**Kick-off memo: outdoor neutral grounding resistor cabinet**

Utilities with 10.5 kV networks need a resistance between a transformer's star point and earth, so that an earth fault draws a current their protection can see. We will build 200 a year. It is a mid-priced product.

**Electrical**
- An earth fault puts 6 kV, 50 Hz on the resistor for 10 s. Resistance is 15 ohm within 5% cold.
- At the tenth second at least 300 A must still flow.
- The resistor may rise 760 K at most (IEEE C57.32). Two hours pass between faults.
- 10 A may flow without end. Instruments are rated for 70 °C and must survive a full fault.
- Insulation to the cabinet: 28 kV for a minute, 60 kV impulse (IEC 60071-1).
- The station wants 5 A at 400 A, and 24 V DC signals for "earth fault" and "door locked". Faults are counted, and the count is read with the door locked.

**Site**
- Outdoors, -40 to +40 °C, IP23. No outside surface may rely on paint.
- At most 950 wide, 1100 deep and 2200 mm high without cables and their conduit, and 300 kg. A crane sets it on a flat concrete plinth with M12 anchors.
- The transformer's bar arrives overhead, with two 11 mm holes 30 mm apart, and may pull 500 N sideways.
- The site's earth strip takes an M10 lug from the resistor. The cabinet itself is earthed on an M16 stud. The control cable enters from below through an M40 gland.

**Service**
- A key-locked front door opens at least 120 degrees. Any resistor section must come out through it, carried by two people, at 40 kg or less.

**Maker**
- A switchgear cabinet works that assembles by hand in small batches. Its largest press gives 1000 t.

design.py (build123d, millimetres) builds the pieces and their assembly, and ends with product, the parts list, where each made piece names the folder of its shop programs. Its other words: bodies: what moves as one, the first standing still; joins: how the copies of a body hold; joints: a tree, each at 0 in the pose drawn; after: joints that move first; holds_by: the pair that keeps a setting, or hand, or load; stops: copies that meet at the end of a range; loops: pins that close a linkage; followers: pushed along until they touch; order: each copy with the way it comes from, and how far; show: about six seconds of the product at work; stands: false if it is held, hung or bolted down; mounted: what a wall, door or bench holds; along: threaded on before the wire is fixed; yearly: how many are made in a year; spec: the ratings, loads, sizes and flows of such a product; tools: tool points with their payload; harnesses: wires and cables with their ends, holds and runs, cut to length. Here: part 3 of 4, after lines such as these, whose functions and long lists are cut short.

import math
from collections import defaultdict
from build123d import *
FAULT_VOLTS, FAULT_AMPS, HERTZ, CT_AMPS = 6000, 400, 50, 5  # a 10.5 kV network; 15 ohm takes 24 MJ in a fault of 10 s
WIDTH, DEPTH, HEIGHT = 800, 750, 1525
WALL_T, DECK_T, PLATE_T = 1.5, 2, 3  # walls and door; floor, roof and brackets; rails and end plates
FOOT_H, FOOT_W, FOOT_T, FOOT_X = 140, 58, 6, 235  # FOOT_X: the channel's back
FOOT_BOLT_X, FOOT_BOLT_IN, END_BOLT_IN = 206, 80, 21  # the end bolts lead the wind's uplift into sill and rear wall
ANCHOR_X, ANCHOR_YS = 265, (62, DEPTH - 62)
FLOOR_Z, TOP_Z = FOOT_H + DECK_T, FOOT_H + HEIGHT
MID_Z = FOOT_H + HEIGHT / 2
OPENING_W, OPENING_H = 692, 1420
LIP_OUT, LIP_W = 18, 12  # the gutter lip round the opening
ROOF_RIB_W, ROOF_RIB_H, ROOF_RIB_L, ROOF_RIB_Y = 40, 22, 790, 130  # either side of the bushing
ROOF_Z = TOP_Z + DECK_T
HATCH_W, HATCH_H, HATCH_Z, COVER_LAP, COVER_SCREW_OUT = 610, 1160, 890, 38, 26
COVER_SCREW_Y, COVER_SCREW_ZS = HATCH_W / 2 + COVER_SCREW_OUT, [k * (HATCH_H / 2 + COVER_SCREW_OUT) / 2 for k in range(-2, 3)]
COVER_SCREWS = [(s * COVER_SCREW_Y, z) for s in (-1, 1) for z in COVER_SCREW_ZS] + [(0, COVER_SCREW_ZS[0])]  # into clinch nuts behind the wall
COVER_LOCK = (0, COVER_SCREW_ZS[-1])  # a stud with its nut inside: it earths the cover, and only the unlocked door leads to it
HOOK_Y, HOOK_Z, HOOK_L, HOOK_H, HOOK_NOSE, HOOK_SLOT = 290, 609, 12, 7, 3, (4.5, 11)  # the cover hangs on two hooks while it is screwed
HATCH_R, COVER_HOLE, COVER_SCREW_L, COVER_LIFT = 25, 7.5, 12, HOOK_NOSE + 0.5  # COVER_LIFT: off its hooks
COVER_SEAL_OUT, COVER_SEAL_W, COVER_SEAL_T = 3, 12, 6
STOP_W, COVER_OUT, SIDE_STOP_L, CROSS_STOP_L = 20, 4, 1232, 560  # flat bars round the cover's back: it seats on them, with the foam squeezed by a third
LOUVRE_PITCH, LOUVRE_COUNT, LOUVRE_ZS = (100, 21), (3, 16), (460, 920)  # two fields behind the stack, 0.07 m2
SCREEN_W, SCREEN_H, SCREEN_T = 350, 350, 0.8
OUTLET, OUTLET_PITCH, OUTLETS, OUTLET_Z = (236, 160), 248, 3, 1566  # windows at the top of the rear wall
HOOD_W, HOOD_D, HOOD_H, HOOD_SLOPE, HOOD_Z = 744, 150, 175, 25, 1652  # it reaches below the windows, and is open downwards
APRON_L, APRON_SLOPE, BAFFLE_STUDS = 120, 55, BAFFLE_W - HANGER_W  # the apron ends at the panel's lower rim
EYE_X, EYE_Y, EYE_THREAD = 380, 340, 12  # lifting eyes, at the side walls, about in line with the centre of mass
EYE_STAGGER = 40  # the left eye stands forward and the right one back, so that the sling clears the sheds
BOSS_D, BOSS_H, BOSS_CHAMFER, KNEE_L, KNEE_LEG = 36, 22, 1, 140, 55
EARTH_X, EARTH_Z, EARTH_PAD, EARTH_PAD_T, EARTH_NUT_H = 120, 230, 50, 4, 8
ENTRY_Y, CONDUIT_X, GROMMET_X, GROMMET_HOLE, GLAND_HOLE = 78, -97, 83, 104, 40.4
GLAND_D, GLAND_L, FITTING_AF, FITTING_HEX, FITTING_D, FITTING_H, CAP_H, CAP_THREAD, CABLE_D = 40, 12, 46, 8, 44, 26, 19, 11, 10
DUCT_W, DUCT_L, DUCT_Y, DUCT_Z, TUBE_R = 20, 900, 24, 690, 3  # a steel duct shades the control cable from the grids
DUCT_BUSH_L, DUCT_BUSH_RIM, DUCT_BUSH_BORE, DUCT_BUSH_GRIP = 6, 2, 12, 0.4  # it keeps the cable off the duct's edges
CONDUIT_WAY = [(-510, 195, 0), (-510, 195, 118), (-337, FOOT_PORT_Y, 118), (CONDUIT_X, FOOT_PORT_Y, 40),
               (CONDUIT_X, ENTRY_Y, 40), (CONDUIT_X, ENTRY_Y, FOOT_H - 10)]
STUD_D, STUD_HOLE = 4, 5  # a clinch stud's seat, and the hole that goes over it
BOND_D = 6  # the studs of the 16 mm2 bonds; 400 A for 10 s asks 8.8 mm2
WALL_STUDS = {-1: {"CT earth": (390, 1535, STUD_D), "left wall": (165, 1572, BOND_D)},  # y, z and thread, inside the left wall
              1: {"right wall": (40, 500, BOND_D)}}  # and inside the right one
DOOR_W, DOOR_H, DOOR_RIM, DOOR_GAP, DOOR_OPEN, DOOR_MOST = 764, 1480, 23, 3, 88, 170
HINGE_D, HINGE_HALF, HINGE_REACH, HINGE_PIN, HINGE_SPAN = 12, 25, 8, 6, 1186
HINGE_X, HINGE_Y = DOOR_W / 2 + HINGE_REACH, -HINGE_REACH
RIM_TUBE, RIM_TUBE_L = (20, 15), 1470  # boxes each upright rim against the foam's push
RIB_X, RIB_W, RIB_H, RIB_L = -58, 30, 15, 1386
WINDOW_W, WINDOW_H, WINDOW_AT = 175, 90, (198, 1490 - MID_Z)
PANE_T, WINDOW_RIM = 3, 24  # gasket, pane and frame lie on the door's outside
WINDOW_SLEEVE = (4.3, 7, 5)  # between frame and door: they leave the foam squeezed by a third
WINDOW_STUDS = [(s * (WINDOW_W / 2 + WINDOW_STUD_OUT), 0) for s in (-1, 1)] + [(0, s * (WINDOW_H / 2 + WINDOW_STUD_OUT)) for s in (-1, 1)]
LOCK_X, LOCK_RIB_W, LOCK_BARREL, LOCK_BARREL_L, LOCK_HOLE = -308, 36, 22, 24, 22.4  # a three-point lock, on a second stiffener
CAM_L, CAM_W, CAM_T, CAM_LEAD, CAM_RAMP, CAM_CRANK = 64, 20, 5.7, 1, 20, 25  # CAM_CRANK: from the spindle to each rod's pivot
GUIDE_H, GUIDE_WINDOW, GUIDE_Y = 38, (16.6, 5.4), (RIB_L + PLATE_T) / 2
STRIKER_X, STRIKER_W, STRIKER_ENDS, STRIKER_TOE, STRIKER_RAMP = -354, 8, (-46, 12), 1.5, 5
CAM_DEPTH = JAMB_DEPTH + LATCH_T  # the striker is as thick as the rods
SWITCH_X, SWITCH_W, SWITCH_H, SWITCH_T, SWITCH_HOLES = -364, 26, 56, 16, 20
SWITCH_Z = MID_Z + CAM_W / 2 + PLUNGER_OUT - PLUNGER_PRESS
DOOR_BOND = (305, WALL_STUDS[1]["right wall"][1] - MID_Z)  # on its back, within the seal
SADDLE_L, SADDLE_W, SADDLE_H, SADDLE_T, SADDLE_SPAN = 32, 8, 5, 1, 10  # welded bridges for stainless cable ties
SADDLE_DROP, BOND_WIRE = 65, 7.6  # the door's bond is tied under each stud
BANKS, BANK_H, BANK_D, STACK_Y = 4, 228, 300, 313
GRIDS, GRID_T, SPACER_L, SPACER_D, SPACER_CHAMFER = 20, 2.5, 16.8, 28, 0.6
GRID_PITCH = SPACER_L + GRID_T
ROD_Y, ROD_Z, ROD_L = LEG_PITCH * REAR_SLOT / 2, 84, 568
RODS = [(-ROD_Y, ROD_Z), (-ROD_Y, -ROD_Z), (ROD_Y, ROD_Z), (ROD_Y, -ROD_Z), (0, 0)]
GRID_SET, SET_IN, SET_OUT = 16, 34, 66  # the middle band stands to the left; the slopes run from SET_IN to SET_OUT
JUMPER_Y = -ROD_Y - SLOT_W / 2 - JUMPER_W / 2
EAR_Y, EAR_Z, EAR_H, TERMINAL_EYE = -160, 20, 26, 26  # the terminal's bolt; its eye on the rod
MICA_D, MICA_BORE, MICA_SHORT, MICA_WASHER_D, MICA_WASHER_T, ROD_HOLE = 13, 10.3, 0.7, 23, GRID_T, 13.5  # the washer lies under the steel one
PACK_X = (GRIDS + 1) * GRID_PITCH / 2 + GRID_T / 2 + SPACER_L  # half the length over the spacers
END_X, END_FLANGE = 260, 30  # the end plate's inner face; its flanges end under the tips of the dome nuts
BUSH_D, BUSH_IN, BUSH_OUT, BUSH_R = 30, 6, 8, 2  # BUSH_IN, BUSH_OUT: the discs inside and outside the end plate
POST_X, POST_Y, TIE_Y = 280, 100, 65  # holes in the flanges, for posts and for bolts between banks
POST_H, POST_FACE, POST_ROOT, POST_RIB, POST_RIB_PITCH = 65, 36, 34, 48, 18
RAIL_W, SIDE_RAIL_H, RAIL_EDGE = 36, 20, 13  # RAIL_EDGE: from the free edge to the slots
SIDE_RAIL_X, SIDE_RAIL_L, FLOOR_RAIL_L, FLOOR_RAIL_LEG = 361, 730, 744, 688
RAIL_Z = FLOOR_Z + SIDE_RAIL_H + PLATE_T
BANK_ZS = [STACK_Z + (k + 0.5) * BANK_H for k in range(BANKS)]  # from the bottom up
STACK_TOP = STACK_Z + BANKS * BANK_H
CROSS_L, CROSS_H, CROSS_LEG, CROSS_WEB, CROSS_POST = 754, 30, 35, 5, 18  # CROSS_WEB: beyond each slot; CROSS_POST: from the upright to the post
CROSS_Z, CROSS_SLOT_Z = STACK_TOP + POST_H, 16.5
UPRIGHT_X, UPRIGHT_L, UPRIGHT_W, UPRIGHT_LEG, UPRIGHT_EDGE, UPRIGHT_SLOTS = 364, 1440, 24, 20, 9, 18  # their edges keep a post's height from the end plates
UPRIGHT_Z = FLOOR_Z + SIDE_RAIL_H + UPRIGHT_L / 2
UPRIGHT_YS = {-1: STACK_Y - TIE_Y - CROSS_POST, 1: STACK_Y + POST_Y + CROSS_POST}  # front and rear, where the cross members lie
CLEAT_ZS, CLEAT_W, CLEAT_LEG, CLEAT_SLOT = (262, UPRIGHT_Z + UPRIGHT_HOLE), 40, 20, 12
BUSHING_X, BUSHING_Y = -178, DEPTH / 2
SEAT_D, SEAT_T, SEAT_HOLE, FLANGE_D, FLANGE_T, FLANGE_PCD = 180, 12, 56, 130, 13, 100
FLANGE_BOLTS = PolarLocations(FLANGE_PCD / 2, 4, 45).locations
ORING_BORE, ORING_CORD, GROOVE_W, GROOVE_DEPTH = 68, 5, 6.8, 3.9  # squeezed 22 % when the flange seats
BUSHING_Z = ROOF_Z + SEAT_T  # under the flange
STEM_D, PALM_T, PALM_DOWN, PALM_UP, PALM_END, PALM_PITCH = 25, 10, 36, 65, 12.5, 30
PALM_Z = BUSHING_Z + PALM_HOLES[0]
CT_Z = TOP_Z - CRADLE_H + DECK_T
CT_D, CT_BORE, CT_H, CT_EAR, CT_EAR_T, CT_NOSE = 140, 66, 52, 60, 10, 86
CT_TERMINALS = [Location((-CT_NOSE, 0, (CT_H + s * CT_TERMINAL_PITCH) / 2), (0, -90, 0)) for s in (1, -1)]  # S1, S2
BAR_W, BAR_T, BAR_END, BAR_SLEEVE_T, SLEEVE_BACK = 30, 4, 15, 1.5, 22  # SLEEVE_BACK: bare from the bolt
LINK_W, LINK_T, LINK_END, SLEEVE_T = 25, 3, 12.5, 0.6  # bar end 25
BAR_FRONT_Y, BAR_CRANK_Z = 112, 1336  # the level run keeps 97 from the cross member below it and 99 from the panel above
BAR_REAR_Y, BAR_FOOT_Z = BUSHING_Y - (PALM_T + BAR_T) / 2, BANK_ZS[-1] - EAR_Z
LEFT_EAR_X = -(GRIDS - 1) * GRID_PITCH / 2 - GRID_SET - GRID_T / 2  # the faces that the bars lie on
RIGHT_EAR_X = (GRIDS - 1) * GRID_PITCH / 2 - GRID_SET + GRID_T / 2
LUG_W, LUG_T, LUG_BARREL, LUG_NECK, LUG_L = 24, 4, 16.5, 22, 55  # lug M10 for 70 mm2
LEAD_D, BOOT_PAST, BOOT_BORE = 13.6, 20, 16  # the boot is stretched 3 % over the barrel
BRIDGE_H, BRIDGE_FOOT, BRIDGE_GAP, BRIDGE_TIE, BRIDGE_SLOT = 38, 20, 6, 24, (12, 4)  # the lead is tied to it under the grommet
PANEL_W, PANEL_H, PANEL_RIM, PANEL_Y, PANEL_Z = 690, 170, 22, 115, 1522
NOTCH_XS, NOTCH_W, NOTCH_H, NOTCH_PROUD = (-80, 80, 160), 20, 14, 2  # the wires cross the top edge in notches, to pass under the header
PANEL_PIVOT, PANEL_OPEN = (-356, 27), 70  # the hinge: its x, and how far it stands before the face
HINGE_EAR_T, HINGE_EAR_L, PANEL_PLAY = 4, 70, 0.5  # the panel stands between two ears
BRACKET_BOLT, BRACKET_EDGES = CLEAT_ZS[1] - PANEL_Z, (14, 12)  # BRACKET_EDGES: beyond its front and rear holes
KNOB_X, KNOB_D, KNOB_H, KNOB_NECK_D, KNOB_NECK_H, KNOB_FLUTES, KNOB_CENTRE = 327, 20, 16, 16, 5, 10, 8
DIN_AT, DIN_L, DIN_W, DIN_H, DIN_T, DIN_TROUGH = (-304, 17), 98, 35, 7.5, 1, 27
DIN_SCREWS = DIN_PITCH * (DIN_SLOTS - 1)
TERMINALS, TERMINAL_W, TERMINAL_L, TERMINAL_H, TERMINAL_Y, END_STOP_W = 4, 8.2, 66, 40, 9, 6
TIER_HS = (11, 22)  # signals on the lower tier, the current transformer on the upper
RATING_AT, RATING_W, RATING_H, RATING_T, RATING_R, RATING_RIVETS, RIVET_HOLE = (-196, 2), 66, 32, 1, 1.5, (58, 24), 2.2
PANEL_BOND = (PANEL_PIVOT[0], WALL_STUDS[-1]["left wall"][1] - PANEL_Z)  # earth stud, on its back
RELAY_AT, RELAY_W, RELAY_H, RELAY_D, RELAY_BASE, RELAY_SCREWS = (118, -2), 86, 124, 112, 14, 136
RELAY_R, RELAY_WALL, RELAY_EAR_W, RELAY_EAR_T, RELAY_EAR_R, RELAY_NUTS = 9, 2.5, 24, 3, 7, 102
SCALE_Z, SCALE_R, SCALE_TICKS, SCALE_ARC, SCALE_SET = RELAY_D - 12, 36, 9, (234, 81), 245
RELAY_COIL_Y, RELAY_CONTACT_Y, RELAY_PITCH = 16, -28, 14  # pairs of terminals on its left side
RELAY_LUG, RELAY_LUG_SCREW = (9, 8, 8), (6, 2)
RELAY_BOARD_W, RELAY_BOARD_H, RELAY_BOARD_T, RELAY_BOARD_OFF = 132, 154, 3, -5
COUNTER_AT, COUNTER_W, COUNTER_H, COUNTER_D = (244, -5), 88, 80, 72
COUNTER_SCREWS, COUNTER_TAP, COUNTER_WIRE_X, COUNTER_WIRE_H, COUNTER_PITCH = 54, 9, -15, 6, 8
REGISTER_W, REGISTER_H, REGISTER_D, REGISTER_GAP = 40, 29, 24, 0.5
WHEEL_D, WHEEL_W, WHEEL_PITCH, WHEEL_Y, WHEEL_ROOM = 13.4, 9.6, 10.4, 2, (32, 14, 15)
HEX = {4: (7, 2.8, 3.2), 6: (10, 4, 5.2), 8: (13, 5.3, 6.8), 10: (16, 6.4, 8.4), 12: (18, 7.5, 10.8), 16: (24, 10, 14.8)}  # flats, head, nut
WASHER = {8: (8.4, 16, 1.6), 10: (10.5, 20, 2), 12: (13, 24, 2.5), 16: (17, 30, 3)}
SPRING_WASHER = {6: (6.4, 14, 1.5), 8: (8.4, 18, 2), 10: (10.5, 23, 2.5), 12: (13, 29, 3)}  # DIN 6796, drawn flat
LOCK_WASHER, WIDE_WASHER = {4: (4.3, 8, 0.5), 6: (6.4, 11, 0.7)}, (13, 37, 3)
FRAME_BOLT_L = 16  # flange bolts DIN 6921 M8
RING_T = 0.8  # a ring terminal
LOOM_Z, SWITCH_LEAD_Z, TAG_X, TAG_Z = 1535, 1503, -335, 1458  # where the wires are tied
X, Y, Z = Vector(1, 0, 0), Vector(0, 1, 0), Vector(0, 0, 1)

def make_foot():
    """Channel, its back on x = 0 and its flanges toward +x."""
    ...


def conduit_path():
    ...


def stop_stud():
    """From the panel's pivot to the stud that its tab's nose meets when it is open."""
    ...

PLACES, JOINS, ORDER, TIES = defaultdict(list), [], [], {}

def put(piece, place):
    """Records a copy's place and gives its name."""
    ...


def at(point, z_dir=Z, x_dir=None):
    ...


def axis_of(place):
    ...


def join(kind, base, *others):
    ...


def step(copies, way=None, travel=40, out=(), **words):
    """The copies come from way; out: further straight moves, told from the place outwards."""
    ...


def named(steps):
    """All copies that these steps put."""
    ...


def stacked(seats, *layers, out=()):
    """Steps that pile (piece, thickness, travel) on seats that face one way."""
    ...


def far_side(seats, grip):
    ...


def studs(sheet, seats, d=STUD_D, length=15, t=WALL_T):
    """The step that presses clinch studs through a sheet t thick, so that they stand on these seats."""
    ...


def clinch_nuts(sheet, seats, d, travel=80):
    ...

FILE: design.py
def lock_washer(d, travel=15):
    return f"Lock washer M{d}", LOCK_WASHER[d][2], travel


def plain(d):
    return f"Washer M{d}", WASHER[d][2]


def sprung(d):
    return f"Conical washer M{d}", SPRING_WASHER[d][2]


def screwed(seats, d, length, out=(), washer=sprung):
    """Washer and bolt on each seat."""
    return stacked(seats, (*washer(d), 10), (f"Bolt M{d}x{length}", 0, length + 2), out=out)


LIVE_NUT = [sprung(10), ("Nut M10", 0)]  # on joints that carry current


def bolted(seats, d, length, grip, out=(), nut_out=None, nut=LIVE_NUT, washer=plain):
    """Washer and bolt on each seat, and a nut behind the grip."""
    free = length - grip - washer(d)[1] + 1
    return screwed(seats, d, length, out, washer) + stacked(far_side(seats, grip), *[(*layer, free - n) for n, layer in enumerate(nut)], out=nut_out or out)


def framed(seats, grip, out, nut_out=None):
    """Flange bolt and flange nut, both serrated: they lock on the slots and bite into each side, so that the joint carries an earth fault."""
    return (stacked(seats, ("Flange bolt M8", 0, FRAME_BOLT_L + 2), out=out)
            + stacked(far_side(seats, grip), ("Flange nut M8", 0, FRAME_BOLT_L - grip + 1), out=nut_out or out))


# ---------------------------------------------------------------- welded body
floor = put("Floor", Pos(0, 0, FOOT_H))
walls = {-1: put("Left wall", Pos(-WIDTH / 2, 0, FOOT_H)), 1: put("Right wall", Pos(WIDTH / 2, 0, FOOT_H))}
SIDES = {s: at((s * WIDTH / 2, DEPTH / 2, HATCH_Z), s * X, s * Y) for s in (-1, 1)}  # outside, in the middle of each side opening
INNER_X = WIDTH / 2 - WALL_T
DUCT_X = DUCT_W / 2 - INNER_X


def on_upright(side, end, z):
    """An upright's frame at a height: x toward its wall, y toward its cross member."""
    return at((side * UPRIGHT_X, UPRIGHT_YS[end], z), -side * end * Z, side * X)


def saddles(sheet, normal, ties, piece="Tie saddle"):
    """The step that welds tie saddles on a face; ties: for each hold, its point, the bundle's way and its diameter."""
    for name, (point, along, d) in ties.items():
        TIES[name] = {"tie": put(piece, at(point, normal, along)), "at": Vector(point) + normal * (SADDLE_H + d / 2), "along": along}
    return step(join("weld", sheet, *[TIES[name]["tie"] for name in ties]), normal)


def bond_saddle(sheet, name):
    return saddles(sheet, axis_of(BONDS[name]), {name + " tie": (BONDS[name].position - SADDLE_DROP * Z, Z, BOND_WIRE)})


side_rails = join("weld", floor, *[put("Side rail", at((s * SIDE_RAIL_X, DEPTH / 2, FLOOR_Z + SIDE_RAIL_H), Z, -s * Y)) for s in (-1, 1)])
SWITCH = Pos(SWITCH_X, WALL_T + SWITCH_T / 2, SWITCH_Z)
switch_seats = [SWITCH * at((0, -SWITCH_T / 2, (SWITCH_H + s * SWITCH_HOLES) / 2), Y) for s in (-1, 1)]
BONDS, bond_studs, knees = {}, {}, {}
lead_bridge = join("weld", floor, put("Lead bridge", at((GROMMET_X, ENTRY_Y + LEAD_D / 2 + PLATE_T, FOOT_H), -Y)))
body_steps = [step([floor]), saddles(floor, Z, {"floor": ((-245, 105, FLOOR_Z), X, CABLE_D)}), step(side_rails, Z), step(lead_bridge, -Z)]
wall_ties = {"duct": ((-INNER_X, DUCT_Y, 1170), Z, CABLE_D), "hinge": ((-INNER_X, 180, LOOM_Z), Y, 8), "wall": ((-INNER_X, 285, LOOM_Z), Y, 8),
             "side": ((-INNER_X, 245, SWITCH_LEAD_Z), Y, 6), "corner": ((-INNER_X, 100, SWITCH_LEAD_Z), Y, 6)}
jamb_ties = {f"jamb {n}": ((SWITCH_X, WALL_T, z), Z, 6) for n, z in enumerate((1420, 1272, 1124), 1)}
PIVOT = Pos(PANEL_PIVOT[0], PANEL_Y - PANEL_PIVOT[1], PANEL_Z)
PIVOTS = [PIVOT * at((0, 0, PANEL_H / 2 + PANEL_PLAY), -Z), PIVOT * Pos(0, 0, -PANEL_H / 2)]  # on the ears' faces, looking at the panel
for s, wall in walls.items():
    name = wall[:-2].lower()
    for bond, (y, z, d) in WALL_STUDS[s].items():
        BONDS[bond] = at((s * INNER_X, y, z), -s * X)
        bond_studs[bond] = studs(wall, [BONDS[bond]], d)
    ledges = [put("Wall stiffener", at((s * INNER_X, DEPTH / 2, HATCH_Z + k * HATCH_H / 2), k * Z, -s * X)) for k in (-1, 1)]
    cleats = [put("Cleat", on_upright(s, end, z)) for end in (-1, 1) for z in CLEAT_ZS]
    knees[s] = put("Lifting knee", at((s * INNER_X, EYE_Y, TOP_Z), Z, -s * X))
    hooks = [put("Cover hook", at((s * WIDTH / 2, DEPTH / 2 + k * HOOK_Y, HATCH_Z + HOOK_Z), -s * Y, s * X)) for k in (-1, 1)]
    wall_steps = [step([wall]), *[bond_studs[bond] for bond in WALL_STUDS[s]],
                  clinch_nuts(wall, far_side([SIDES[s] * Pos(*p) for p in COVER_SCREWS], WALL_T), 6), step(join("weld", wall, *hooks), s * X)]
    if s < 0:
        striker, duct = put("Striker", at((STRIKER_X, WALL_T, MID_Z), Y, -X)), put("Cable duct", at((DUCT_X, DUCT_Y, DUCT_Z), X))
        wall_steps += [step(join("weld", wall, *[put("Weld stud", seat) for seat in switch_seats]), Y),  # stud welded through a template
                       step(join("weld", wall, striker), Y), saddles(wall, X, wall_ties), saddles(wall, Y, jamb_ties),
                       step(join("weld", wall, duct), X, 5, [20 * Y, 80 * X])]
        for pivot in PIVOTS:
            ear = put("Hinge ear", Pos(pivot.position - axis_of(pivot) * HINGE_EAR_T / 2))
            panel_stop = studs(ear, [Pos(stop_stud()) * pivot], length=8, t=HINGE_EAR_T)
            wall_steps += [{"group": ear.lower(), "steps": [step(join("weld", wall, ear)), panel_stop]}, step(["@" + ear.lower()], X, 80)]
    else:
        wall_steps.append(bond_saddle(wall, name))
    wall_steps.append(step(join("weld", wall, *ledges, *cleats, knees[s]), -s * X, 80))
    body_steps += [{"group": name, "steps": wall_steps}, step(["@" + name], s * X, 100)]
    join("weld", floor, wall)

REAR = at((0, DEPTH - WALL_T, MID_Z), Y, -X)
EARTH = at((EARTH_X, DEPTH, EARTH_Z), Y)
rear_wall, earth_pad = put("Rear wall", REAR), put("Earth pad", EARTH)
screens = [put("Vent screen", REAR * Pos(0, z - MID_Z, -SCREEN_T)) for z in LOUVRE_ZS] + [put("Outlet screen", REAR * Pos(0, OUTLET_Z - MID_Z, -SCREEN_T))]
rain_hood = put("Rain hood", Pos(0, DEPTH, HOOD_Z))
join("weld", rear_wall, *screens, rain_hood, earth_pad, floor, *walls.values())
sill, header = [put("Lintel", at((0, 0, MID_Z + k * OPENING_H / 2), k * Z, k * X)) for k in (-1, 1)]
join("weld", sill, floor, *walls.values())
join("weld", header, *walls.values())

roof = put("Roof", Pos(0, 0, ROOF_Z))
cradle, BAFFLE = put("CT cradle", Pos(BUSHING_X, BUSHING_Y, TOP_Z)), Pos(0, BUSHING_Y, TOP_Z - ROOF_RIB_H)
rib_steps, baffle_seats = [], []
for end in (-1, 1):
    rib = put("Roof rib", at((0, BUSHING_Y + end * ROOF_RIB_Y, TOP_Z), Z, Y))
    seats = [BAFFLE * at((s * BAFFLE_STUDS / 2, end * ROOF_RIB_Y, 0), -Z) for s in (-1, 1)]
    rib_steps += [{"group": rib.lower(), "steps": [step(join("weld", roof, rib)), studs(rib, seats, 6, t=DECK_T)]}, step(["@" + rib.lower()], -Z)]
    baffle_seats += seats
EYES = [at((s * EYE_X, EYE_Y + s * EYE_STAGGER, ROOF_Z), Z, Vector(EYE_X, EYE_STAGGER)) for s in (-1, 1)]
on_roof = [put("Bushing seat", Pos(BUSHING_X, BUSHING_Y, ROOF_Z)), *[put("Lifting boss", eye) for eye in EYES]]
join("weld", roof, cradle, *on_roof, header, rear_wall, *walls.values(), *knees.values())
body_steps += [{"group": "rear wall", "steps": [step([rear_wall]), step(screens, -Y), step([earth_pad, rain_hood], Y)]}, step(["@rear wall"], Y),
               step([sill, header], -Y),
               {"group": "roof", "steps": [step([roof]), step(on_roof, Z), step([cradle], -Z), *rib_steps]}, step(["@roof"], Z, 150)]

# ---------------------------------------------------------------- door, welded to its hinges before anything soft goes on
HINGE = Pos(HINGE_X, HINGE_Y, MID_Z)
DOOR = HINGE * Rot(0, 0, DOOR_OPEN) * HINGE.inverse() * at((0, -DOOR_GAP - DOOR_RIM, MID_Z), -Y)
DOOR_OUT, LOCK = axis_of(DOOR), DOOR * Pos(LOCK_X, 0)
hinges = [HINGE * Pos(0, 0, k * HINGE_SPAN / 2) for k in (-1, 1)]
door = put("Door", DOOR)
hinge_pins = join("weld", walls[1], *[put("Hinge pin half", h) for h in hinges])
hinge_sockets = join("weld", door, *[put("Hinge socket half", h * Rot(0, 0, 90 + DOOR_OPEN)) for h in hinges])
BONDS["door"] = far_side([DOOR * Pos(*DOOR_BOND)], WALL_T)[0]
bond_studs["door"] = studs(door, [BONDS["door"]], BOND_D)
INSIDE = DOOR * Pos(0, 0, -WALL_T)
lock_channel = put("Lock channel", INSIDE * Pos(LOCK_X, 0))
rim_tubes = [put("Rim tube", INSIDE * Pos(s * ((DOOR_W - RIM_TUBE[0]) / 2 - WALL_T), 0, -RIM_TUBE[1] / 2)) for s in (-1, 1)]
stiffeners = join("weld", door, put("Door stiffener", INSIDE * Pos(RIB_X, 0)), lock_channel, *rim_tubes)  # stitched along both sides
guides = join("weld", door, *[put("Rod guide", INSIDE * at((LOCK_X, s * GUIDE_Y, 0), Y)) for s in (-1, 1)])
join("weld", lock_channel, *guides)
door_steps = [step([door]), bond_studs["door"], bond_saddle(door, "door"), step(stiffeners, -DOOR_OUT), step(guides, -DOOR_OUT)]
body_steps += [*[step(pair, -Y) for pair in zip(hinge_pins, hinge_sockets)], {"group": "door leaf", "steps": door_steps}, step(["@door leaf"], -Y, 60)]

# ---------------------------------------------------------------- feet
for s, name in ((-1, "left foot"), (1, "right foot")):
    foot = put("Foot", at((s * FOOT_X, DEPTH / 2, FOOT_H / 2), Z, -s * X))
    lugs = join("weld", foot, *[put("Anchor lug", at((s * FOOT_X, y, 0), Z, s * X)) for y in ANCHOR_YS])
    body_steps += [{"group": name, "steps": [step([foot]), step(lugs, s * X)]}, step(["@" + name], -Z)]
ORDER += body_steps
for inset, washer in ((FOOT_BOLT_IN, plain(12)), (END_BOLT_IN, ("Wide washer M12", WIDE_WASHER[2]))):
    for s in (-1, 1):
        seats = [at((s * FOOT_BOLT_X, y, FOOT_H - FOOT_T), -Z) for y in (inset, DEPTH - inset)]
        ORDER += bolted(seats, 12, 30, FOOT_T + DECK_T, [-40 * Z, -s * 50 * X], [100 * Z], [washer, ("Nut M12", 0)], sprung)
ORDER += stacked([eye * Pos(0, 0, BOSS_H) for eye in EYES], ("Lifting eye", 0, 30))
ORDER += stacked(far_side([EARTH], WALL_T), ("Earth bolt", 0, 60))  # stud M16 for the site's earth
ORDER += stacked([EARTH * Pos(0, 0, EARTH_PAD_T)], ("Washer M16", WASHER[16][2], 60), ("Thin nut M16", EARTH_NUT_H, 60),
                 ("Washer M16", WASHER[16][2], 60), ("Nut M16", 0, 60))  # the site's lug goes under the outer washer


# ---------------------------------------------------------------- uprights' bolts and panel bracket
def upright_seat(side, end, z, sheets=1):
    """A bolt's seat on an upright's slotted face, or on a bracket that lies on it."""
    return at((side * UPRIGHT_X, UPRIGHT_YS[end] + end * sheets * DECK_T, z), end * Y)


for end in (1, -1):  # after the body is passivated; taller than the opening, they go in aslant and swing down
    for s in (-1, 1):
        head = [s * (UPRIGHT_X + UPRIGHT_W - UPRIGHT_EDGE), UPRIGHT_YS[end], UPRIGHT_Z + UPRIGHT_L / 2]
        ORDER.append(step([put("Upright", on_upright(s, end, UPRIGHT_Z))], -s * X, 45, [-22 * Z, -DEPTH * Y], turn={"at": head, "axis": s * Y, "angle": 18}))
for s, end, zs in ((-1, 1, CLEAT_ZS), (-1, -1, CLEAT_ZS), (1, 1, CLEAT_ZS), (1, -1, CLEAT_ZS[:1])):
    ORDER += framed([upright_seat(s, end, z) for z in zs], 2 * DECK_T, [-s * 50 * X])
bracket = put("Panel bracket", Pos(KNOB_X, PANEL_Y + WALL_T, PANEL_Z))
ORDER += [step([bracket], -Y, 40, [-50 * X]),
          *framed([upright_seat(1, -1, PANEL_Z - BRACKET_BOLT, 2)], 2 * DECK_T, [-130 * Y, -50 * X], [-50 * X]),
          *framed([upright_seat(1, -1, CLEAT_ZS[1], 2)], 3 * DECK_T, [-130 * Y, -50 * X], [-50 * X, -200 * Z])]


# ---------------------------------------------------------------- floor rails and lower posts
def post(place):
    """A post insulator, moulded round its two inserts, as a group."""
    body = put("Post insulator", place)
    inserts = join("overmould", body, put("Post insert", place), put("Post insert", place * Location((0, 0, POST_H), (180, 0, 0))))
    return {"group": body.lower(), "steps": [step(inserts), step([body], X, 60)]}


def handles(groups):
    return ["@" + group["group"] for group in groups]


for end, name in ((1, "rear floor rail"), (-1, "front floor rail")):
    y = STACK_Y + end * POST_Y
    seats = [Pos(s * POST_X, y, RAIL_Z) for s in (-1, 1)]
    posts = [post(seat) for seat in seats]
    ORDER += [{"group": name, "steps": [step([put("Floor rail", Pos(0, y, RAIL_Z))]), *posts, step(handles(posts), Z), *screwed(far_side(seats, PLATE_T), 8, 16)]},
              step(["@" + name], Z, 5, [-70 * Y, 200 * Z, -WIDTH * X])]
for s in (-1, 1):
    seats = [Pos(s * SIDE_RAIL_X, STACK_Y + end * POST_Y, RAIL_Z) for end in (-1, 1)]
    ORDER += stacked(far_side(seats, 2 * PLATE_T), ("Flange nut M8", 0, 4), out=[-s * 35 * X, -50 * Y, 100 * Z])  # held under the side rail in its spanner
    ORDER += stacked(seats, ("Flange bolt M8", 0, FRAME_BOLT_L + 2), out=[-s * 35 * X, 60 * Z])


# ---------------------------------------------------------------- banks
def plane_x(k):
    """Planes 1 to 20 hold the grids' edges, planes 0 and 21 the terminals' eyes."""
    return (k - (GRIDS + 1) / 2) * GRID_PITCH

def bank(frame):
    """The steps that build one bank, from its left end to its right."""
    upper, lower, *rear, middle = RODS

    def on(rod, x, way=X):
        return frame * at((x, *rod), way)

    def after(k, rod, piece="Spacer"):
        """The spacer that follows plane k."""
        return put(piece, on(rod, plane_x(k) + GRID_T / 2 - GRID_SET * (rod == middle)))

    def pack_ends(s):
        return [on(rod, s * (PACK_X + MICA_WASHER_T) + (GRID_PITCH - GRID_SET) * (rod == middle), s * X) for rod in RODS]

    def threaded(copies, k):
        return step(copies, X, math.ceil(ROD_L / 2 - plane_x(k)) + 40)

    def mica_washers(s):
        return [put("Mica washer", seat) for seat in far_side(pack_ends(s), 0)]

    clamp = ((*sprung(10), 80), ("Nut M10", 0, 80))  # 6 N m, which leaves the washers travel for the hot grids
    left, right = put("Left terminal", frame * Pos(plane_x(0), 0, 0)), put("Right terminal", frame * Pos(plane_x(GRIDS + 1), 0, 0))
    shim = put("Mica washer", on(middle, plane_x(GRIDS + 1) - GRID_SET - GRID_T / 2))
    grids = [put("Grid", frame * Pos(plane_x(k), 0, 0)) for k in range(1, GRIDS + 1)]
    steps = [step([put("Tie rod", on(rod, ROD_L / 2)) for rod in RODS]), *stacked(pack_ends(-1), *clamp),
             threaded([put("Mica tube", seat) for seat in far_side(pack_ends(-1), MICA_SHORT)], -1), threaded(mica_washers(-1), -1),
             threaded([after(-1, upper), after(0, middle), *[after(-1, rod, "Long spacer") for rod in (lower, *rear)]], -1),
             threaded([left], 0), threaded([after(0, upper)], 0)]
    for k, grid in enumerate(grids[:-1], 1):
        steps += [threaded([grid], k), threaded([after(k, rod) for rod in RODS], k)]
    steps += [threaded(grids[-1:], GRIDS),
              threaded([after(GRIDS, lower), after(GRIDS, middle), *[after(GRIDS, rod, "Long spacer") for rod in (upper, *rear)]], GRIDS),
              threaded([right, shim], GRIDS), threaded([after(GRIDS + 1, lower), after(GRIDS + 1, middle, "Long spacer")], GRIDS),
              threaded(mica_washers(1), GRIDS), *stacked(pack_ends(1), *clamp)]

    jumpers = [put("Jumper", frame * Pos(plane_x(k) - GRID_SET, JUMPER_Y, 0)) for k in range(1, GRIDS)]
    for grid, before, behind in zip(grids, [left, *jumpers], [*jumpers, right]):
        join("weld", grid, before, behind)  # TIG, along the grid's front edge
    steps.append(step(jumpers, -Y, 60))

    for s in (-1, 1):
        shoulders = [on(rod, s * END_X, s * X) for rod in RODS]
        steps.append(step([put("Flange nut M10", seat) for seat in far_side(shoulders, BUSH_IN)], s * X, 60))  # the flange bears on the bush
        steps += stacked(shoulders, ("Inner bush", 0, 50))
        steps.append(step([put("End plate", frame * at((s * END_X, 0, 0), Z, s * X))], s * X, 50))
        steps += stacked([seat * Pos(0, 0, PLATE_T) for seat in shoulders], ("Outer bush", BUSH_OUT, 40), (*sprung(10), 40), ("Dome nut M10", 0, 40))  # 6 N m
    return steps


for n, z in enumerate(BANK_ZS):
    ORDER += [{"group": f"bank {n + 1}", "steps": bank(Pos(0, STACK_Y, z))}, step([f"@bank {n + 1}"], -Y, 520)]
    for s in (-1, 1):
        flange = [Pos(s * POST_X, STACK_Y + end * (TIE_Y if n else POST_Y), z - BANK_H / 2 + PLATE_T) for end in (-1, 1)]
        ORDER += framed(flange, 2 * PLATE_T, [s * 40 * X]) if n else screwed(flange, 8, 16, [s * 40 * X])

# ---------------------------------------------------------------- upper posts and cross members
top_seats = {s: [Pos(s * POST_X, UPRIGHT_YS[end] - end * CROSS_POST, STACK_TOP) for end in (-1, 1)] for s in (-1, 1)}
for s, seats in top_seats.items():
    posts = [post(seat) for seat in seats]
    ORDER += [*posts, step(handles(posts), Z), *screwed(far_side(seats, PLATE_T), 8, 16, [s * 40 * X])]
ORDER.append(step([put("Cross member", at((0, UPRIGHT_YS[end], CROSS_Z), Z, -end * X)) for end in (-1, 1)], -X, WIDTH))
for s, seats in top_seats.items():
    ORDER += screwed([seat * Pos(0, 0, POST_H + PLATE_T) for seat in seats], 8, 16, [50 * Z])
    for end in (-1, 1):
        ORDER += framed([upright_seat(s, end, CROSS_Z + CROSS_SLOT_Z)], DECK_T + PLATE_T, [50 * Z, -s * 50 * X])

# ---------------------------------------------------------------- current transformer and bushing
CT, BUSHING = Pos(BUSHING_X, BUSHING_Y, CT_Z), Pos(BUSHING_X, BUSHING_Y, BUSHING_Z)
ct_core, ct_winding, ct_body = put("CT core", CT), put("CT winding", CT), put("CT body", CT)
ct_terminals = join("solder", ct_winding, *[put("CT terminal", CT * place) for place in CT_TERMINALS])
join("glue", ct_core, ct_winding)  # wound on over tape, and varnished
join("overmould", ct_body, ct_winding, *ct_terminals)
ORDER += [{"group": "current transformer", "steps": [step([ct_core]), step([ct_winding], in_place="wound"), step(ct_terminals, -X), step([ct_body], in_place="poured")]},
          step(["@current transformer"], X, 220, [-150 * Z, -520 * Y])]
for s in (-1, 1):
    ORDER += bolted(far_side([CT * Pos(s * CT_EAR, s * CT_EAR)], DECK_T), 8, 25, DECK_T + CT_EAR_T, [s * 70 * X, -200 * Z], nut=[sprung(8), ("Nut M8", 0)])

stem, bushing_body, sheds = put("Bushing stem", BUSHING), put("Bushing body", BUSHING), put("Bushing sheds", BUSHING)
join("overmould", bushing_body, stem, sheds)
ORDER += [step([put("Bushing O-ring", BUSHING * Pos(0, 0, GROOVE_DEPTH / 2))], Z),
          {"group": "bushing", "steps": [step([stem]), step([bushing_body], in_place="poured"), step([sheds], in_place="poured")]},  # the sheds are injected
          step(["@bushing"], Z, 350)]
ORDER += screwed([BUSHING * place * Pos(0, 0, FLANGE_T) for place in FLANGE_BOLTS], 8, 25)
ORDER.append(step([put("Heat baffle", BAFFLE)], -Z, 242, [-600 * Y]))  # lifted over the bushing's tail
ORDER += stacked([seat * Pos(0, 0, WALL_T) for seat in baffle_seats], ("Flange nut M6", 0, 40), out=[-200 * Z])

# ---------------------------------------------------------------- bars and earth lead
EAR = STACK_Y + EAR_Y
left_ears = [at((LEFT_EAR_X - GRID_T, EAR, z - EAR_Z), -X) for z in BANK_ZS]  # under the bolts' heads
right_ears = [at((RIGHT_EAR_X + GRID_T, EAR, z + EAR_Z), X) for z in BANK_ZS]
for n in range(BANKS - 1):
    s, x = (-1, LEFT_EAR_X) if n % 2 else (1, RIGHT_EAR_X)
    place = at((x - s * LINK_T / 2, EAR, BANK_ZS[n] + BANK_H / 2 + s * EAR_Z), X)
    link = put("Link", place)
    sleeve = join("press", link, put("Link sleeve", place))  # shrunk on, and drawn as it sits
    ORDER += [{"group": link.lower(), "steps": [step([link]), step(sleeve, Z, BANK_H + 20)]}, step(["@" + link.lower()], -Y, 220)]
BAR = Pos(BUSHING_X, BAR_FRONT_Y, BAR_FOOT_Z)
bar = put("Incoming bar", BAR)
ORDER.append(step([put("Bar angle", Pos(LEFT_EAR_X, EAR, BAR_FOOT_Z))], -Y, 220))

LUGS = [at((LEFT_EAR_X, EAR, BANK_ZS[0] - EAR_Z), X), at((-116, -122, LUG_BARREL / 2 + 1 - LUG_T / 2), Z, Y)]  # the second waits for the site's earth strip
LUG_MOUTH = Location((0, -LUG_L, LUG_T / 2), (90, 0, 0))
for place in LUGS:
    lug = put("Cable lug", place)
    boot = join("press", lug, put("Lug boot", place * LUG_MOUTH))
    ORDER += [{"group": lug.lower(), "steps": [step([lug]), step(boot, axis_of(place * LUG_MOUTH))]}, step(["@" + lug.lower()], -Y, 220)]
for ears, t in ((left_ears[:1], LUG_T), (left_ears[1:-1], LINK_T), (left_ears[-1:], BAR_T)):
    ORDER += bolted(ears, 10, 25, GRID_T + t, nut_out=[40 * X])
ORDER += bolted(right_ears, 10, 25, GRID_T + LINK_T)
bar_sleeve = join("press", bar, put("Bar sleeve", BAR))  # shrunk on, and drawn as it sits
ORDER += [{"group": "incoming bar", "steps": [step([bar]), step(bar_sleeve, in_place="threaded")]}, step(["@incoming bar"], -Y, 420)]
ORDER += bolted([at((BUSHING_X, BAR_FRONT_Y - BAR_T / 2, BAR_FOOT_Z), -Y)], 10, 25, 2 * BAR_T, nut_out=[40 * X])
ORDER += bolted([at((BUSHING_X, BAR_REAR_Y - BAR_T / 2, PALM_Z), -Y)], 10, 30, BAR_T + PALM_T)

# ---------------------------------------------------------------- cable entries, door switch
fitting = put("Conduit fitting", Pos(CONDUIT_X, ENTRY_Y, FOOT_H))
sealing_nut, conduit = put("Sealing nut", Pos(CONDUIT_X, ENTRY_Y, FLOOR_Z)), put("Conduit", Pos(*CONDUIT_WAY[0]))
ORDER += [step(join("snap", floor, put("Grommet", Pos(GROMMET_X, ENTRY_Y, FOOT_H))), Z), step([fitting], -Z),
          step([sealing_nut], Z, 100), step(join("snap", fitting, conduit), -Z, 20, in_place="threaded")]
for s in (-1, 1):
    mouth = at((DUCT_X, DUCT_Y, DUCT_Z + s * DUCT_L / 2), s * Z)
    ORDER.append(step(join("press", duct, put("Duct bush", mouth)), s * Z, DUCT_BUSH_L + 1, [80 * X]))
switch, plunger = put("Door switch", SWITCH), put("Door switch plunger", SWITCH)
NUT_M4 = (lock_washer(4), ("Nut M4", 0, 15))
ORDER += [step([switch, plunger], Y, 40, [100 * X]), *stacked([seat * Pos(0, 0, SWITCH_T) for seat in switch_seats], *NUT_M4, out=[100 * X])]


# ---------------------------------------------------------------- instrument panel, fitted out on the bench
def bond_fixing(name, d=BOND_D, out=()):
    """On an earth stud: a nut that clamps it to the sheet and lifts the wire clear, room for a ring terminal, lock washer and nut."""
    return stacked([BONDS[name]], (f"Nut M{d}", HEX[d][2] + RING_T, 15), lock_washer(d), (f"Nut M{d}", 0, 15), out=out)


PANEL, BACK_Y = at((0, PANEL_Y, PANEL_Z), -Y), PANEL_Y + WALL_T
COUNTER, RELAY, KNOB = PANEL * Pos(*COUNTER_AT), PANEL * Pos(*RELAY_AT, RELAY_BOARD_T), PANEL * Pos(KNOB_X, 0)
STRIP, REGISTER = PANEL * Pos(DIN_AT[0], TERMINAL_Y, DIN_H), COUNTER * Pos(0, 0, COUNTER_D - REGISTER_D)
panel, din_rail = put("Panel", PANEL), put("DIN rail", PANEL * Pos(*DIN_AT))
din_seats = [PANEL * Pos(*DIN_AT) * Pos(0, s * DIN_SCREWS / 2, DIN_T) for s in (-1, 1)]
relay_seats = [RELAY * Pos(0, s * RELAY_SCREWS / 2, RELAY_EAR_T) for s in (-1, 1)]
counter_seats = far_side([COUNTER * Pos(s * COUNTER_SCREWS / 2, 0) for s in (-1, 1)], WALL_T)
terminal_ys = [((TERMINALS - 1) / 2 - k) * TERMINAL_W for k in range(TERMINALS)]  # 1 and 5 at the top
terminals = [put("Terminal block", STRIP * Pos(0, y)) for y in terminal_ys]
end_stops = [put("End stop", STRIP * Pos(0, s * (TERMINALS * TERMINAL_W + END_STOP_W) / 2)) for s in (-1, 1)]
counter = [put("Counter case", COUNTER), put("Register", REGISTER), put("Register wheels", REGISTER * at((0, WHEEL_Y, REGISTER_D - WHEEL_ROOM[2] / 2), X))]
BONDS["panel"] = far_side([PANEL * Pos(*PANEL_BOND)], WALL_T)[0]
bond_studs["panel"] = studs(panel, [BONDS["panel"]], BOND_D)
front_ties = {"tag": ((TAG_X, PANEL_Y, TAG_Z), Z, CABLE_D), "front": ((-112, PANEL_Y, 1536), Vector(0.8, 0, 0.6), 13)}
back_ties = {name: ((x, BACK_Y, LOOM_Z), X, 10) for name, x in (("right", 20), ("left 1", -190), ("left 2", -300))}
panel_steps = [
    step([panel]), saddles(panel, -Y, front_ties, "Panel saddle"), saddles(panel, Y, back_ties, "Panel saddle"), bond_studs["panel"],
    clinch_nuts(panel, far_side(din_seats, DIN_T + WALL_T) + far_side(relay_seats, RELAY_EAR_T + RELAY_BOARD_T + WALL_T), 4),
    step([put("Rating plate", PANEL * Pos(*RATING_AT)), din_rail, put("Relay board", PANEL * Pos(*RELAY_AT))], -Y),
    *stacked([PANEL * Pos(*RATING_AT, RATING_T) * p for p in GridLocations(*RATING_RIVETS, 2, 2)], ("Rivet", 0, 10)),
    *stacked(din_seats, lock_washer(4), ("Screw M4x8", 0, 20)), *[step([copy], -Y) for copy in join("snap", din_rail, *terminals, *end_stops)],
    step([put("Relay base", RELAY), put("Relay movement", RELAY), put("Relay scale", RELAY * Pos(0, 0, SCALE_Z)), put("Relay cover", RELAY)], -Y),
    *stacked(relay_seats, lock_washer(4, 130), ("Screw M4x12", 0, 130)),
    step(counter, -Y, 130), *stacked(counter_seats, lock_washer(4), ("Screw M4x8", 0, 80)), *bond_fixing("panel")]
ferrule, knob = join("press", panel, put("Knob ferrule", KNOB)), put("Panel knob", KNOB)
hanging = [step([put("Shoulder screw", pivot)], axis_of(pivot), 12, [-50 * Y, 100 * X]) for pivot in PIVOTS]
ORDER += [{"group": "instrument panel", "steps": panel_steps},
          step(["@instrument panel"], X, 60, [-300 * Y], turn={"at": PIVOT.position, "axis": -Z, "angle": 30}), *hanging,
          step([*ferrule, knob], -Y, turn={"at": KNOB.position, "axis": -Y, "angle": 90})]

# ---------------------------------------------------------------- door fittings
side_seals = join("glue", door, *[put("Side seal", INSIDE * Pos(s * (OPENING_W + LIP_W) / 2, 0)) for s in (-1, 1)])
end_seals = join("glue", door, *[put("End seal", INSIDE * Pos(0, s * (OPENING_H + LIP_W) / 2) * Rot(0, 0, 90)) for s in (-1, 1)])
lock, handle = put("Lock body", LOCK), put("Lock handle", LOCK)
lock_cam = put("Lock cam", LOCK * Pos(0, 0, -CAM_DEPTH - CAM_T))
cam_steps = [step([lock_cam], -DOOR_OUT), *screwed(far_side([LOCK], CAM_DEPTH + CAM_T), 6, 12)]
LATCHES = {name: LOCK * Rot(0, 0, turn) * Pos(CAM_CRANK, 0, -CAM_DEPTH) * Rot(0, 0, -math.degrees(math.atan(CAM_CRANK / GUIDE_Y)))
           for name, turn in (("lower rod", 0), ("upper rod", 180))}
rod_bodies = {name: [put("Lock rod", place), put("Shoulder screw", far_side([place], 0)[0])] for name, place in LATCHES.items()}
rod_steps = [step(rod_bodies[name][:1], Plane(place).y_dir, 25, [-60 * DOOR_OUT]) for name, place in LATCHES.items()]
WINDOW = far_side([DOOR * Pos(*WINDOW_AT)], -WINDOW_SLEEVE[2])[0]  # on the frame's back, looking in
window_frame, window_seats = put("Window frame", WINDOW * Pos(0, 0, -PLATE_T)), [WINDOW * Pos(*p) for p in WINDOW_STUDS]
window_steps = [step([window_frame]), studs(window_frame, window_seats, t=PLATE_T), *stacked(window_seats, ("Window sleeve", 0, 30)),
                *stacked([WINDOW], ("Window pane", PANE_T, 30), ("Window gasket", 0, 30))]
fitting_steps = [step(side_seals, -DOOR_OUT), step(end_seals, -DOOR_OUT), {"group": "window", "steps": window_steps}, step(["@window"], DOOR_OUT),
                 *stacked([seat * Pos(0, 0, WINDOW_SLEEVE[2] + WALL_T) for seat in window_seats], *NUT_M4),
                 step([lock, handle], DOOR_OUT, 50), *stacked(far_side([LOCK], WALL_T + RIB_H), ("Lock nut", 0, 40)), *bond_fixing("door")]
ORDER += [*fitting_steps, *rod_steps, *cam_steps, step([screw for _, screw in rod_bodies.values()], -DOOR_OUT)]  # shoulder screws go in with thread locker


# ---------------------------------------------------------------- wiring
# Main circuit, 6 kV 400 A from the transformer's star point: bushing, bar, four banks, earth lead to the site's earth strip.
# CT secondary, 5 A, 2.5 mm2: S1 on terminal 6, out to the station's protection and back to 5, through the relay's coil to 7, and to S2.
# S2 is earthed on the left wall. The link between 6 and 7 shorts the CT while the relay is tested or changed; 8 is spare.
# Signals, 24 V DC, fused 2 A at the station, by the control cable: terminal 1 +24 V, 2 0 V, 3 earth fault, 4 door locked.
# The relay's contact feeds terminal 3 and the counter; the door switch feeds terminal 4 while the cam is home.
# Two wires at one terminal share a twin ferrule or a ring of the next size. Ties are stainless, sleeves glass fibre, the spiral wrap PTFE.
def held(*names):
    return {name: TIES[name] for name in names}


def ring_end(on, seat, out, d=STUD_D):
    return {"on": on, "by": f"ring M{d}", "at": seat.position, "out": out, "row": axis_of(seat)}


def bond_end(name, out, d=BOND_D):
    return ring_end(bond_studs[name]["put"][0], BONDS[name] * Pos(0, 0, HEX[d][2]), out, d)


def strip_end(s):
    """The terminal strip's left (s = -1) or right side."""
    mouths = [(STRIP * Pos(s * TERMINAL_L / 2, y, h)).position for h in TIER_HS for y in terminal_ys]
    return {"on": terminals[1], "by": "ferrule", "at": (mouths[0] + mouths[-1]) / 2, "out": s * X, "pins": {str(n): mouth for n, mouth in enumerate(mouths, 1)}}


def relay_end(y):
    mouth = RELAY * Pos(-RELAY_W / 2 - RELAY_LUG[0], y, RELAY_BASE / 2)
    return {"on": "Relay base-1", "by": "ferrule", "at": mouth.position, "out": -X, "row": -Z, "pitch": RELAY_PITCH}


def over_notch(x, d):
    """A bundle's points through a notch of the panel, from the front to the back."""
    top = PANEL_Z + PANEL_H / 2 + NOTCH_PROUD - d / 2
    return [[x, PANEL_Y - 12, top - 6], [x, PANEL_Y, top], [x, PANEL_Y + 14, top], [x, PANEL_Y + 28, top - 7]]


ORDER += [*bond_fixing("CT earth", STUD_D, [60 * X, -150 * Z]), *bond_fixing("left wall", out=[20 * X, -200 * Z]), *bond_fixing("right wall", out=[-60 * X]),
          *stacked([CT * place * Pos(0, 0, RING_T) for place in CT_TERMINALS], lock_washer(4, 60), ("Screw M4x8", 0, 60), out=[-220 * Z])]
WIRED_AFTER = named(ORDER)[-1]

lug_mouths = [place * LUG_MOUTH for place in LUGS]
in_conduit = [Vector(CONDUIT_WAY[0]) + point for point in conduit_path().positions([k / 40 for k in range(2, 40)])]
in_duct = [[DUCT_X, DUCT_Y, DUCT_Z + k * DUCT_L / 10] for k in range(-5, 6)]
CORES = [("+24V", "1 mm2 brown", 0.5), ("0V", "1 mm2 blue", 0.1), ("FAULT", "1 mm2 black", 0.2), ("DOOR", "1 mm2 grey", 0.2),
         ("COIL", "2.5 mm2 white", CT_AMPS), ("S1", "2.5 mm2 red", CT_AMPS)]
CT_LEAD, SIGNAL_LEAD, BOND_LEAD = "2.5 mm2 silicone black", "1 mm2 silicone black", "16 mm2 flex silicone green-yellow"
HARNESSES = [
    {"name": "Earth lead",
     "ends": {"bank": {"on": "Left terminal-1", "drawn": "Cable lug-1", "by": "ring M10", "at": lug_mouths[0].position, "out": axis_of(lug_mouths[0])},
              "site": {"on": "Cable lug-2", "drawn": "Cable lug-2", "by": "ring M10", "at": lug_mouths[1].position, "out": axis_of(lug_mouths[1])}},
     "holds": {"grommet": {"by": "Grommet-1", "at": [GROMMET_X, ENTRY_Y, FOOT_H - 1], "along": Z},
               "bridge": {"tie": lead_bridge[0], "at": [GROMMET_X, ENTRY_Y, FOOT_H - BRIDGE_TIE], "along": Z}},
     "runs": [["bank", 376, [-186, 148, 212], [-140, 132, 186], [-64, 110, 188], [28, 88, 194], [68, 81, 179], "grommet"],
              ["grommet", BRIDGE_TIE - 1, "bridge", 353, [88, 66, 78], [90, 24, 36], [84, -35, 18], [58, -86, 12], [10, -114, 10], "site"]],
     "cables": [{"kind": "1x70 yellow mica-taped silicone cable", "d": LEAD_D, "from": "bank", "to": "site",
                 "cores": [["N", "1", "1", "yellow", 10]]}]},  # the lasting current; a fault's 400 A warm it 2 K
    {"name": "Control cable",
     "ends": {"station": {"by": "open", "at": Vector(CONDUIT_WAY[0]) + 10 * Z, "out": Z},
              "jacket": {"by": "strip", "at": TIES["tag"]["at"] + 22 * Z, "along": Z, "body": "panel"}, "terminals": strip_end(-1)},
     "holds": {"gland": {"by": sealing_nut, "at": [CONDUIT_X, ENTRY_Y, FLOOR_Z + CAP_H - 2], "along": Z}, **held("floor", "duct", "tag"),
               "rail": {"tie": side_rails[0], "at": [RAIL_EDGE - CABLE_D / 2 - SIDE_RAIL_X, 72, FLOOR_Z + SIDE_RAIL_H + CABLE_D / 2], "along": Vector(0.6, 0.8, 0)}},
     "runs": [{"via": ["station", 810, *in_conduit, "gland"], "dressed": True, "in": conduit},
              ["gland", 195, [-108, 80, 188], [-137, 87, 200], [-168, 95, 186], [-202, 102, 160], "floor", 124, "rail"],
              {"via": ["rail", 1035, [-371, 48, 175], [-384, 30, 198], *in_duct, "duct"], "dressed": True, "in": duct},
              {"via": ["duct", 335, "tag"], "cover": "sleeve"}, ["tag", 22, "jacket", 90, [-352, 100, 1498], [-368, 90, 1520], "terminals"]],
     "cables": [{"kind": "6x1 silicone cable", "d": CABLE_D, "from": "station", "to": "jacket",
                 "cores": [[net, str(n), str(n), core, amps] for n, (net, core, amps) in enumerate(CORES, 1)]}],
     "wires": [[net, f"jacket.{n}", f"terminals.{n}", core + " silicone", amps] for n, (net, core, amps) in enumerate(CORES, 1)]},
    {"name": "Panel loom",
     "ends": {"strip": strip_end(1), "coil": relay_end(RELAY_COIL_Y), "contact": relay_end(RELAY_CONTACT_Y),
              "counter": {"on": counter[0], "by": "ferrule", "at": (COUNTER * Pos(COUNTER_WIRE_X, COUNTER_H / 2, COUNTER_WIRE_H)).position,
                          "out": Z, "row": X, "pitch": COUNTER_PITCH},
              "switch": {"on": switch, "by": "ferrule", "at": (SWITCH * Pos(0, 0, SWITCH_H)).position, "out": Z, "row": X, "pitch": 8},
              "s1": ring_end(ct_terminals[0], CT * CT_TERMINALS[0], -Y), "s2": ring_end(ct_terminals[1], CT * CT_TERMINALS[1], -Y),
              "wall earth": bond_end("CT earth", -Y, STUD_D)},
     "holds": {**held("front", *back_ties, "hinge", "wall", "side", "corner", *jamb_ties),
               "fork": {"at": [-75, 138, LOOM_Z], "along": X},
               "relay top": {"at": [82, 150, 1575], "along": Z},
               "relay side": {"at": [36, 103, 1560], "along": Z},
               "rear fork": {"at": [-384, 320, LOOM_Z], "along": Y},
               "ct fork": {"at": [-305, 318, 1598], "along": X}},
     "runs": [{"via": ["strip", 163, [-240, 92, 1538], [-194, 104, 1525], [-155, 104, 1518], "front"], "dressed": True},
              {"via": ["front", 176, [-88, 99, 1566], *over_notch(NOTCH_XS[0], 13), [-78, 150, 1570], "fork"], "cover": "grey spiral", "dressed": True},
              ["fork", 100, "right", 85, "relay top"],
              {"via": ["relay top", 130, *over_notch(NOTCH_XS[1], 10)[::-1], [64, 94, 1589], [44, 101, 1578], "relay side"], "cover": "grey sleeve", "dressed": True},
              ["relay side", 38, "coil"], ["relay side", 90, [32, 103, 1515], "contact"],
              {"via": ["relay top", 212, [100, 152, 1594], [140, 152, 1596], *over_notch(NOTCH_XS[2], 6)[::-1], [182, 102, 1592], [218, 108, 1580], "counter"],
               "cover": "sleeve", "dressed": True},
              ["fork", 120, "left 1", 111, "left 2", 178, [-355, 135, 1490], "hinge", 106, "wall", 37, "rear fork", 110, "ct fork", 68, "s1"],
              ["ct fork", 64, "s2"], ["rear fork", 63, "wall earth"],
              {"via": ["rear fork", 115, [-388, 325, 1508], "side", 146, "corner", 149, [-380, 30, 1485], "jamb 1", 149, "jamb 2", 149, "jamb 3"], "cover": "sleeve"},
              ["jamb 3", 140, "switch"]],
     "wires": [["S1", "s1.1", "strip.6", CT_LEAD, CT_AMPS], ["COIL", "strip.5", "coil.1", CT_LEAD, CT_AMPS],
               ["PE", "coil.2", "strip.7", CT_LEAD, CT_AMPS], ["PE", "strip.7", "s2.1", CT_LEAD, CT_AMPS],
               ["PE", "s2.1", "wall earth.1", "2.5 mm2 silicone green-yellow"],
               ["+24V", "strip.1", "contact.1", SIGNAL_LEAD, 0.3], ["+24V", "contact.1", "switch.1", SIGNAL_LEAD, 0.2],
               ["FAULT", "contact.2", "strip.3", SIGNAL_LEAD, 0.2], ["FAULT", "contact.2", "counter.1", SIGNAL_LEAD, 0.1],
               ["0V", "strip.2", "counter.2", SIGNAL_LEAD, 0.1], ["DOOR", "switch.2", "strip.4", SIGNAL_LEAD, 0.2]]},
    {"name": "Panel bond",
     "ends": {"wall": bond_end("left wall", Z), "panel": bond_end("panel", Z)},
     "runs": [["wall", 150, [-374, 143, 1640], "panel"]],
     "wires": [["PE", "wall.1", "panel.1", BOND_LEAD]]},
    {"name": "Door bond",
     "ends": {"wall": bond_end("right wall", -Z), "door": bond_end("door", -Z)},
     "holds": held("right wall tie", "door tie"),
     "runs": [["wall", 55, "right wall tie"], ["door tie", 55, "door"],
              {"via": ["right wall tie", 320, [372, 36, 380], [328, -6, 350], [362, -74, 378], "door tie"], "cover": "grey braid"}],  # the braid takes the rub of the jamb
     "wires": [["PE", "wall.1", "door.1", BOND_LEAD]]},
]
tag = join("tie", TIES["tag"]["tie"], put("Cable tag", Pos(TIES["tag"]["at"] - 3 * Z)))
ORDER.append(step(tag, in_place="tied"))

# ---------------------------------------------------------------- side covers and anchors
for side in SIDES.values():
    cover, out = put("Side cover", side * Pos(0, 0, COVER_OUT)), axis_of(side)
    foam = join("glue", cover, put("Cover gasket", side * Pos(0, 0, COVER_OUT - COVER_SEAL_T)))
    bars = [put("Long cover bar", side * Pos(s * COVER_SCREW_Y, 0)) for s in (-1, 1)]
    bars += [put("Short cover bar", side * Pos(0, s * COVER_LOCK[1]) * Rot(0, 0, 90)) for s in (-1, 1)]
    cover_steps = [step([cover]), studs(cover, far_side([side * Pos(*COVER_LOCK)], -COVER_OUT), BOND_D),
                   step(join("weld", cover, *bars), -out), step(foam, -out)]  # the bars are stitched along their outer edges
    ORDER += [{"group": cover.lower(), "steps": cover_steps}, step(["@" + cover.lower()], out, COVER_SEAL_T - COVER_OUT, [COVER_LIFT * Z, 40 * out])]
    ORDER += stacked([side * Pos(*p, COVER_OUT + WALL_T) for p in COVER_SCREWS], ("Cover screw", 0, 20))  # thread sealant locks them and closes the nuts
    ORDER += stacked(far_side([side * Pos(*COVER_LOCK)], WALL_T), ("Flange nut M6", 0, 20), out=[-60 * out, -150 * Z])

anchor_seats = [Pos(s * ANCHOR_X, y, 0) for s in (-1, 1) for y in ANCHOR_YS]  # anchors are drawn above the plinth only
ORDER += stacked(anchor_seats, ("Anchor", FOOT_T, 40), ("Washer M12", WASHER[12][2], 40), ("Nut M12", 0, 40))

def copies(piece, shape):
    return [place * shape for place in PLACES[piece]]


if __name__ == "__main__":
    assembly = Compound(children=[
        *copies("Foot", make_foot()),  # Foot
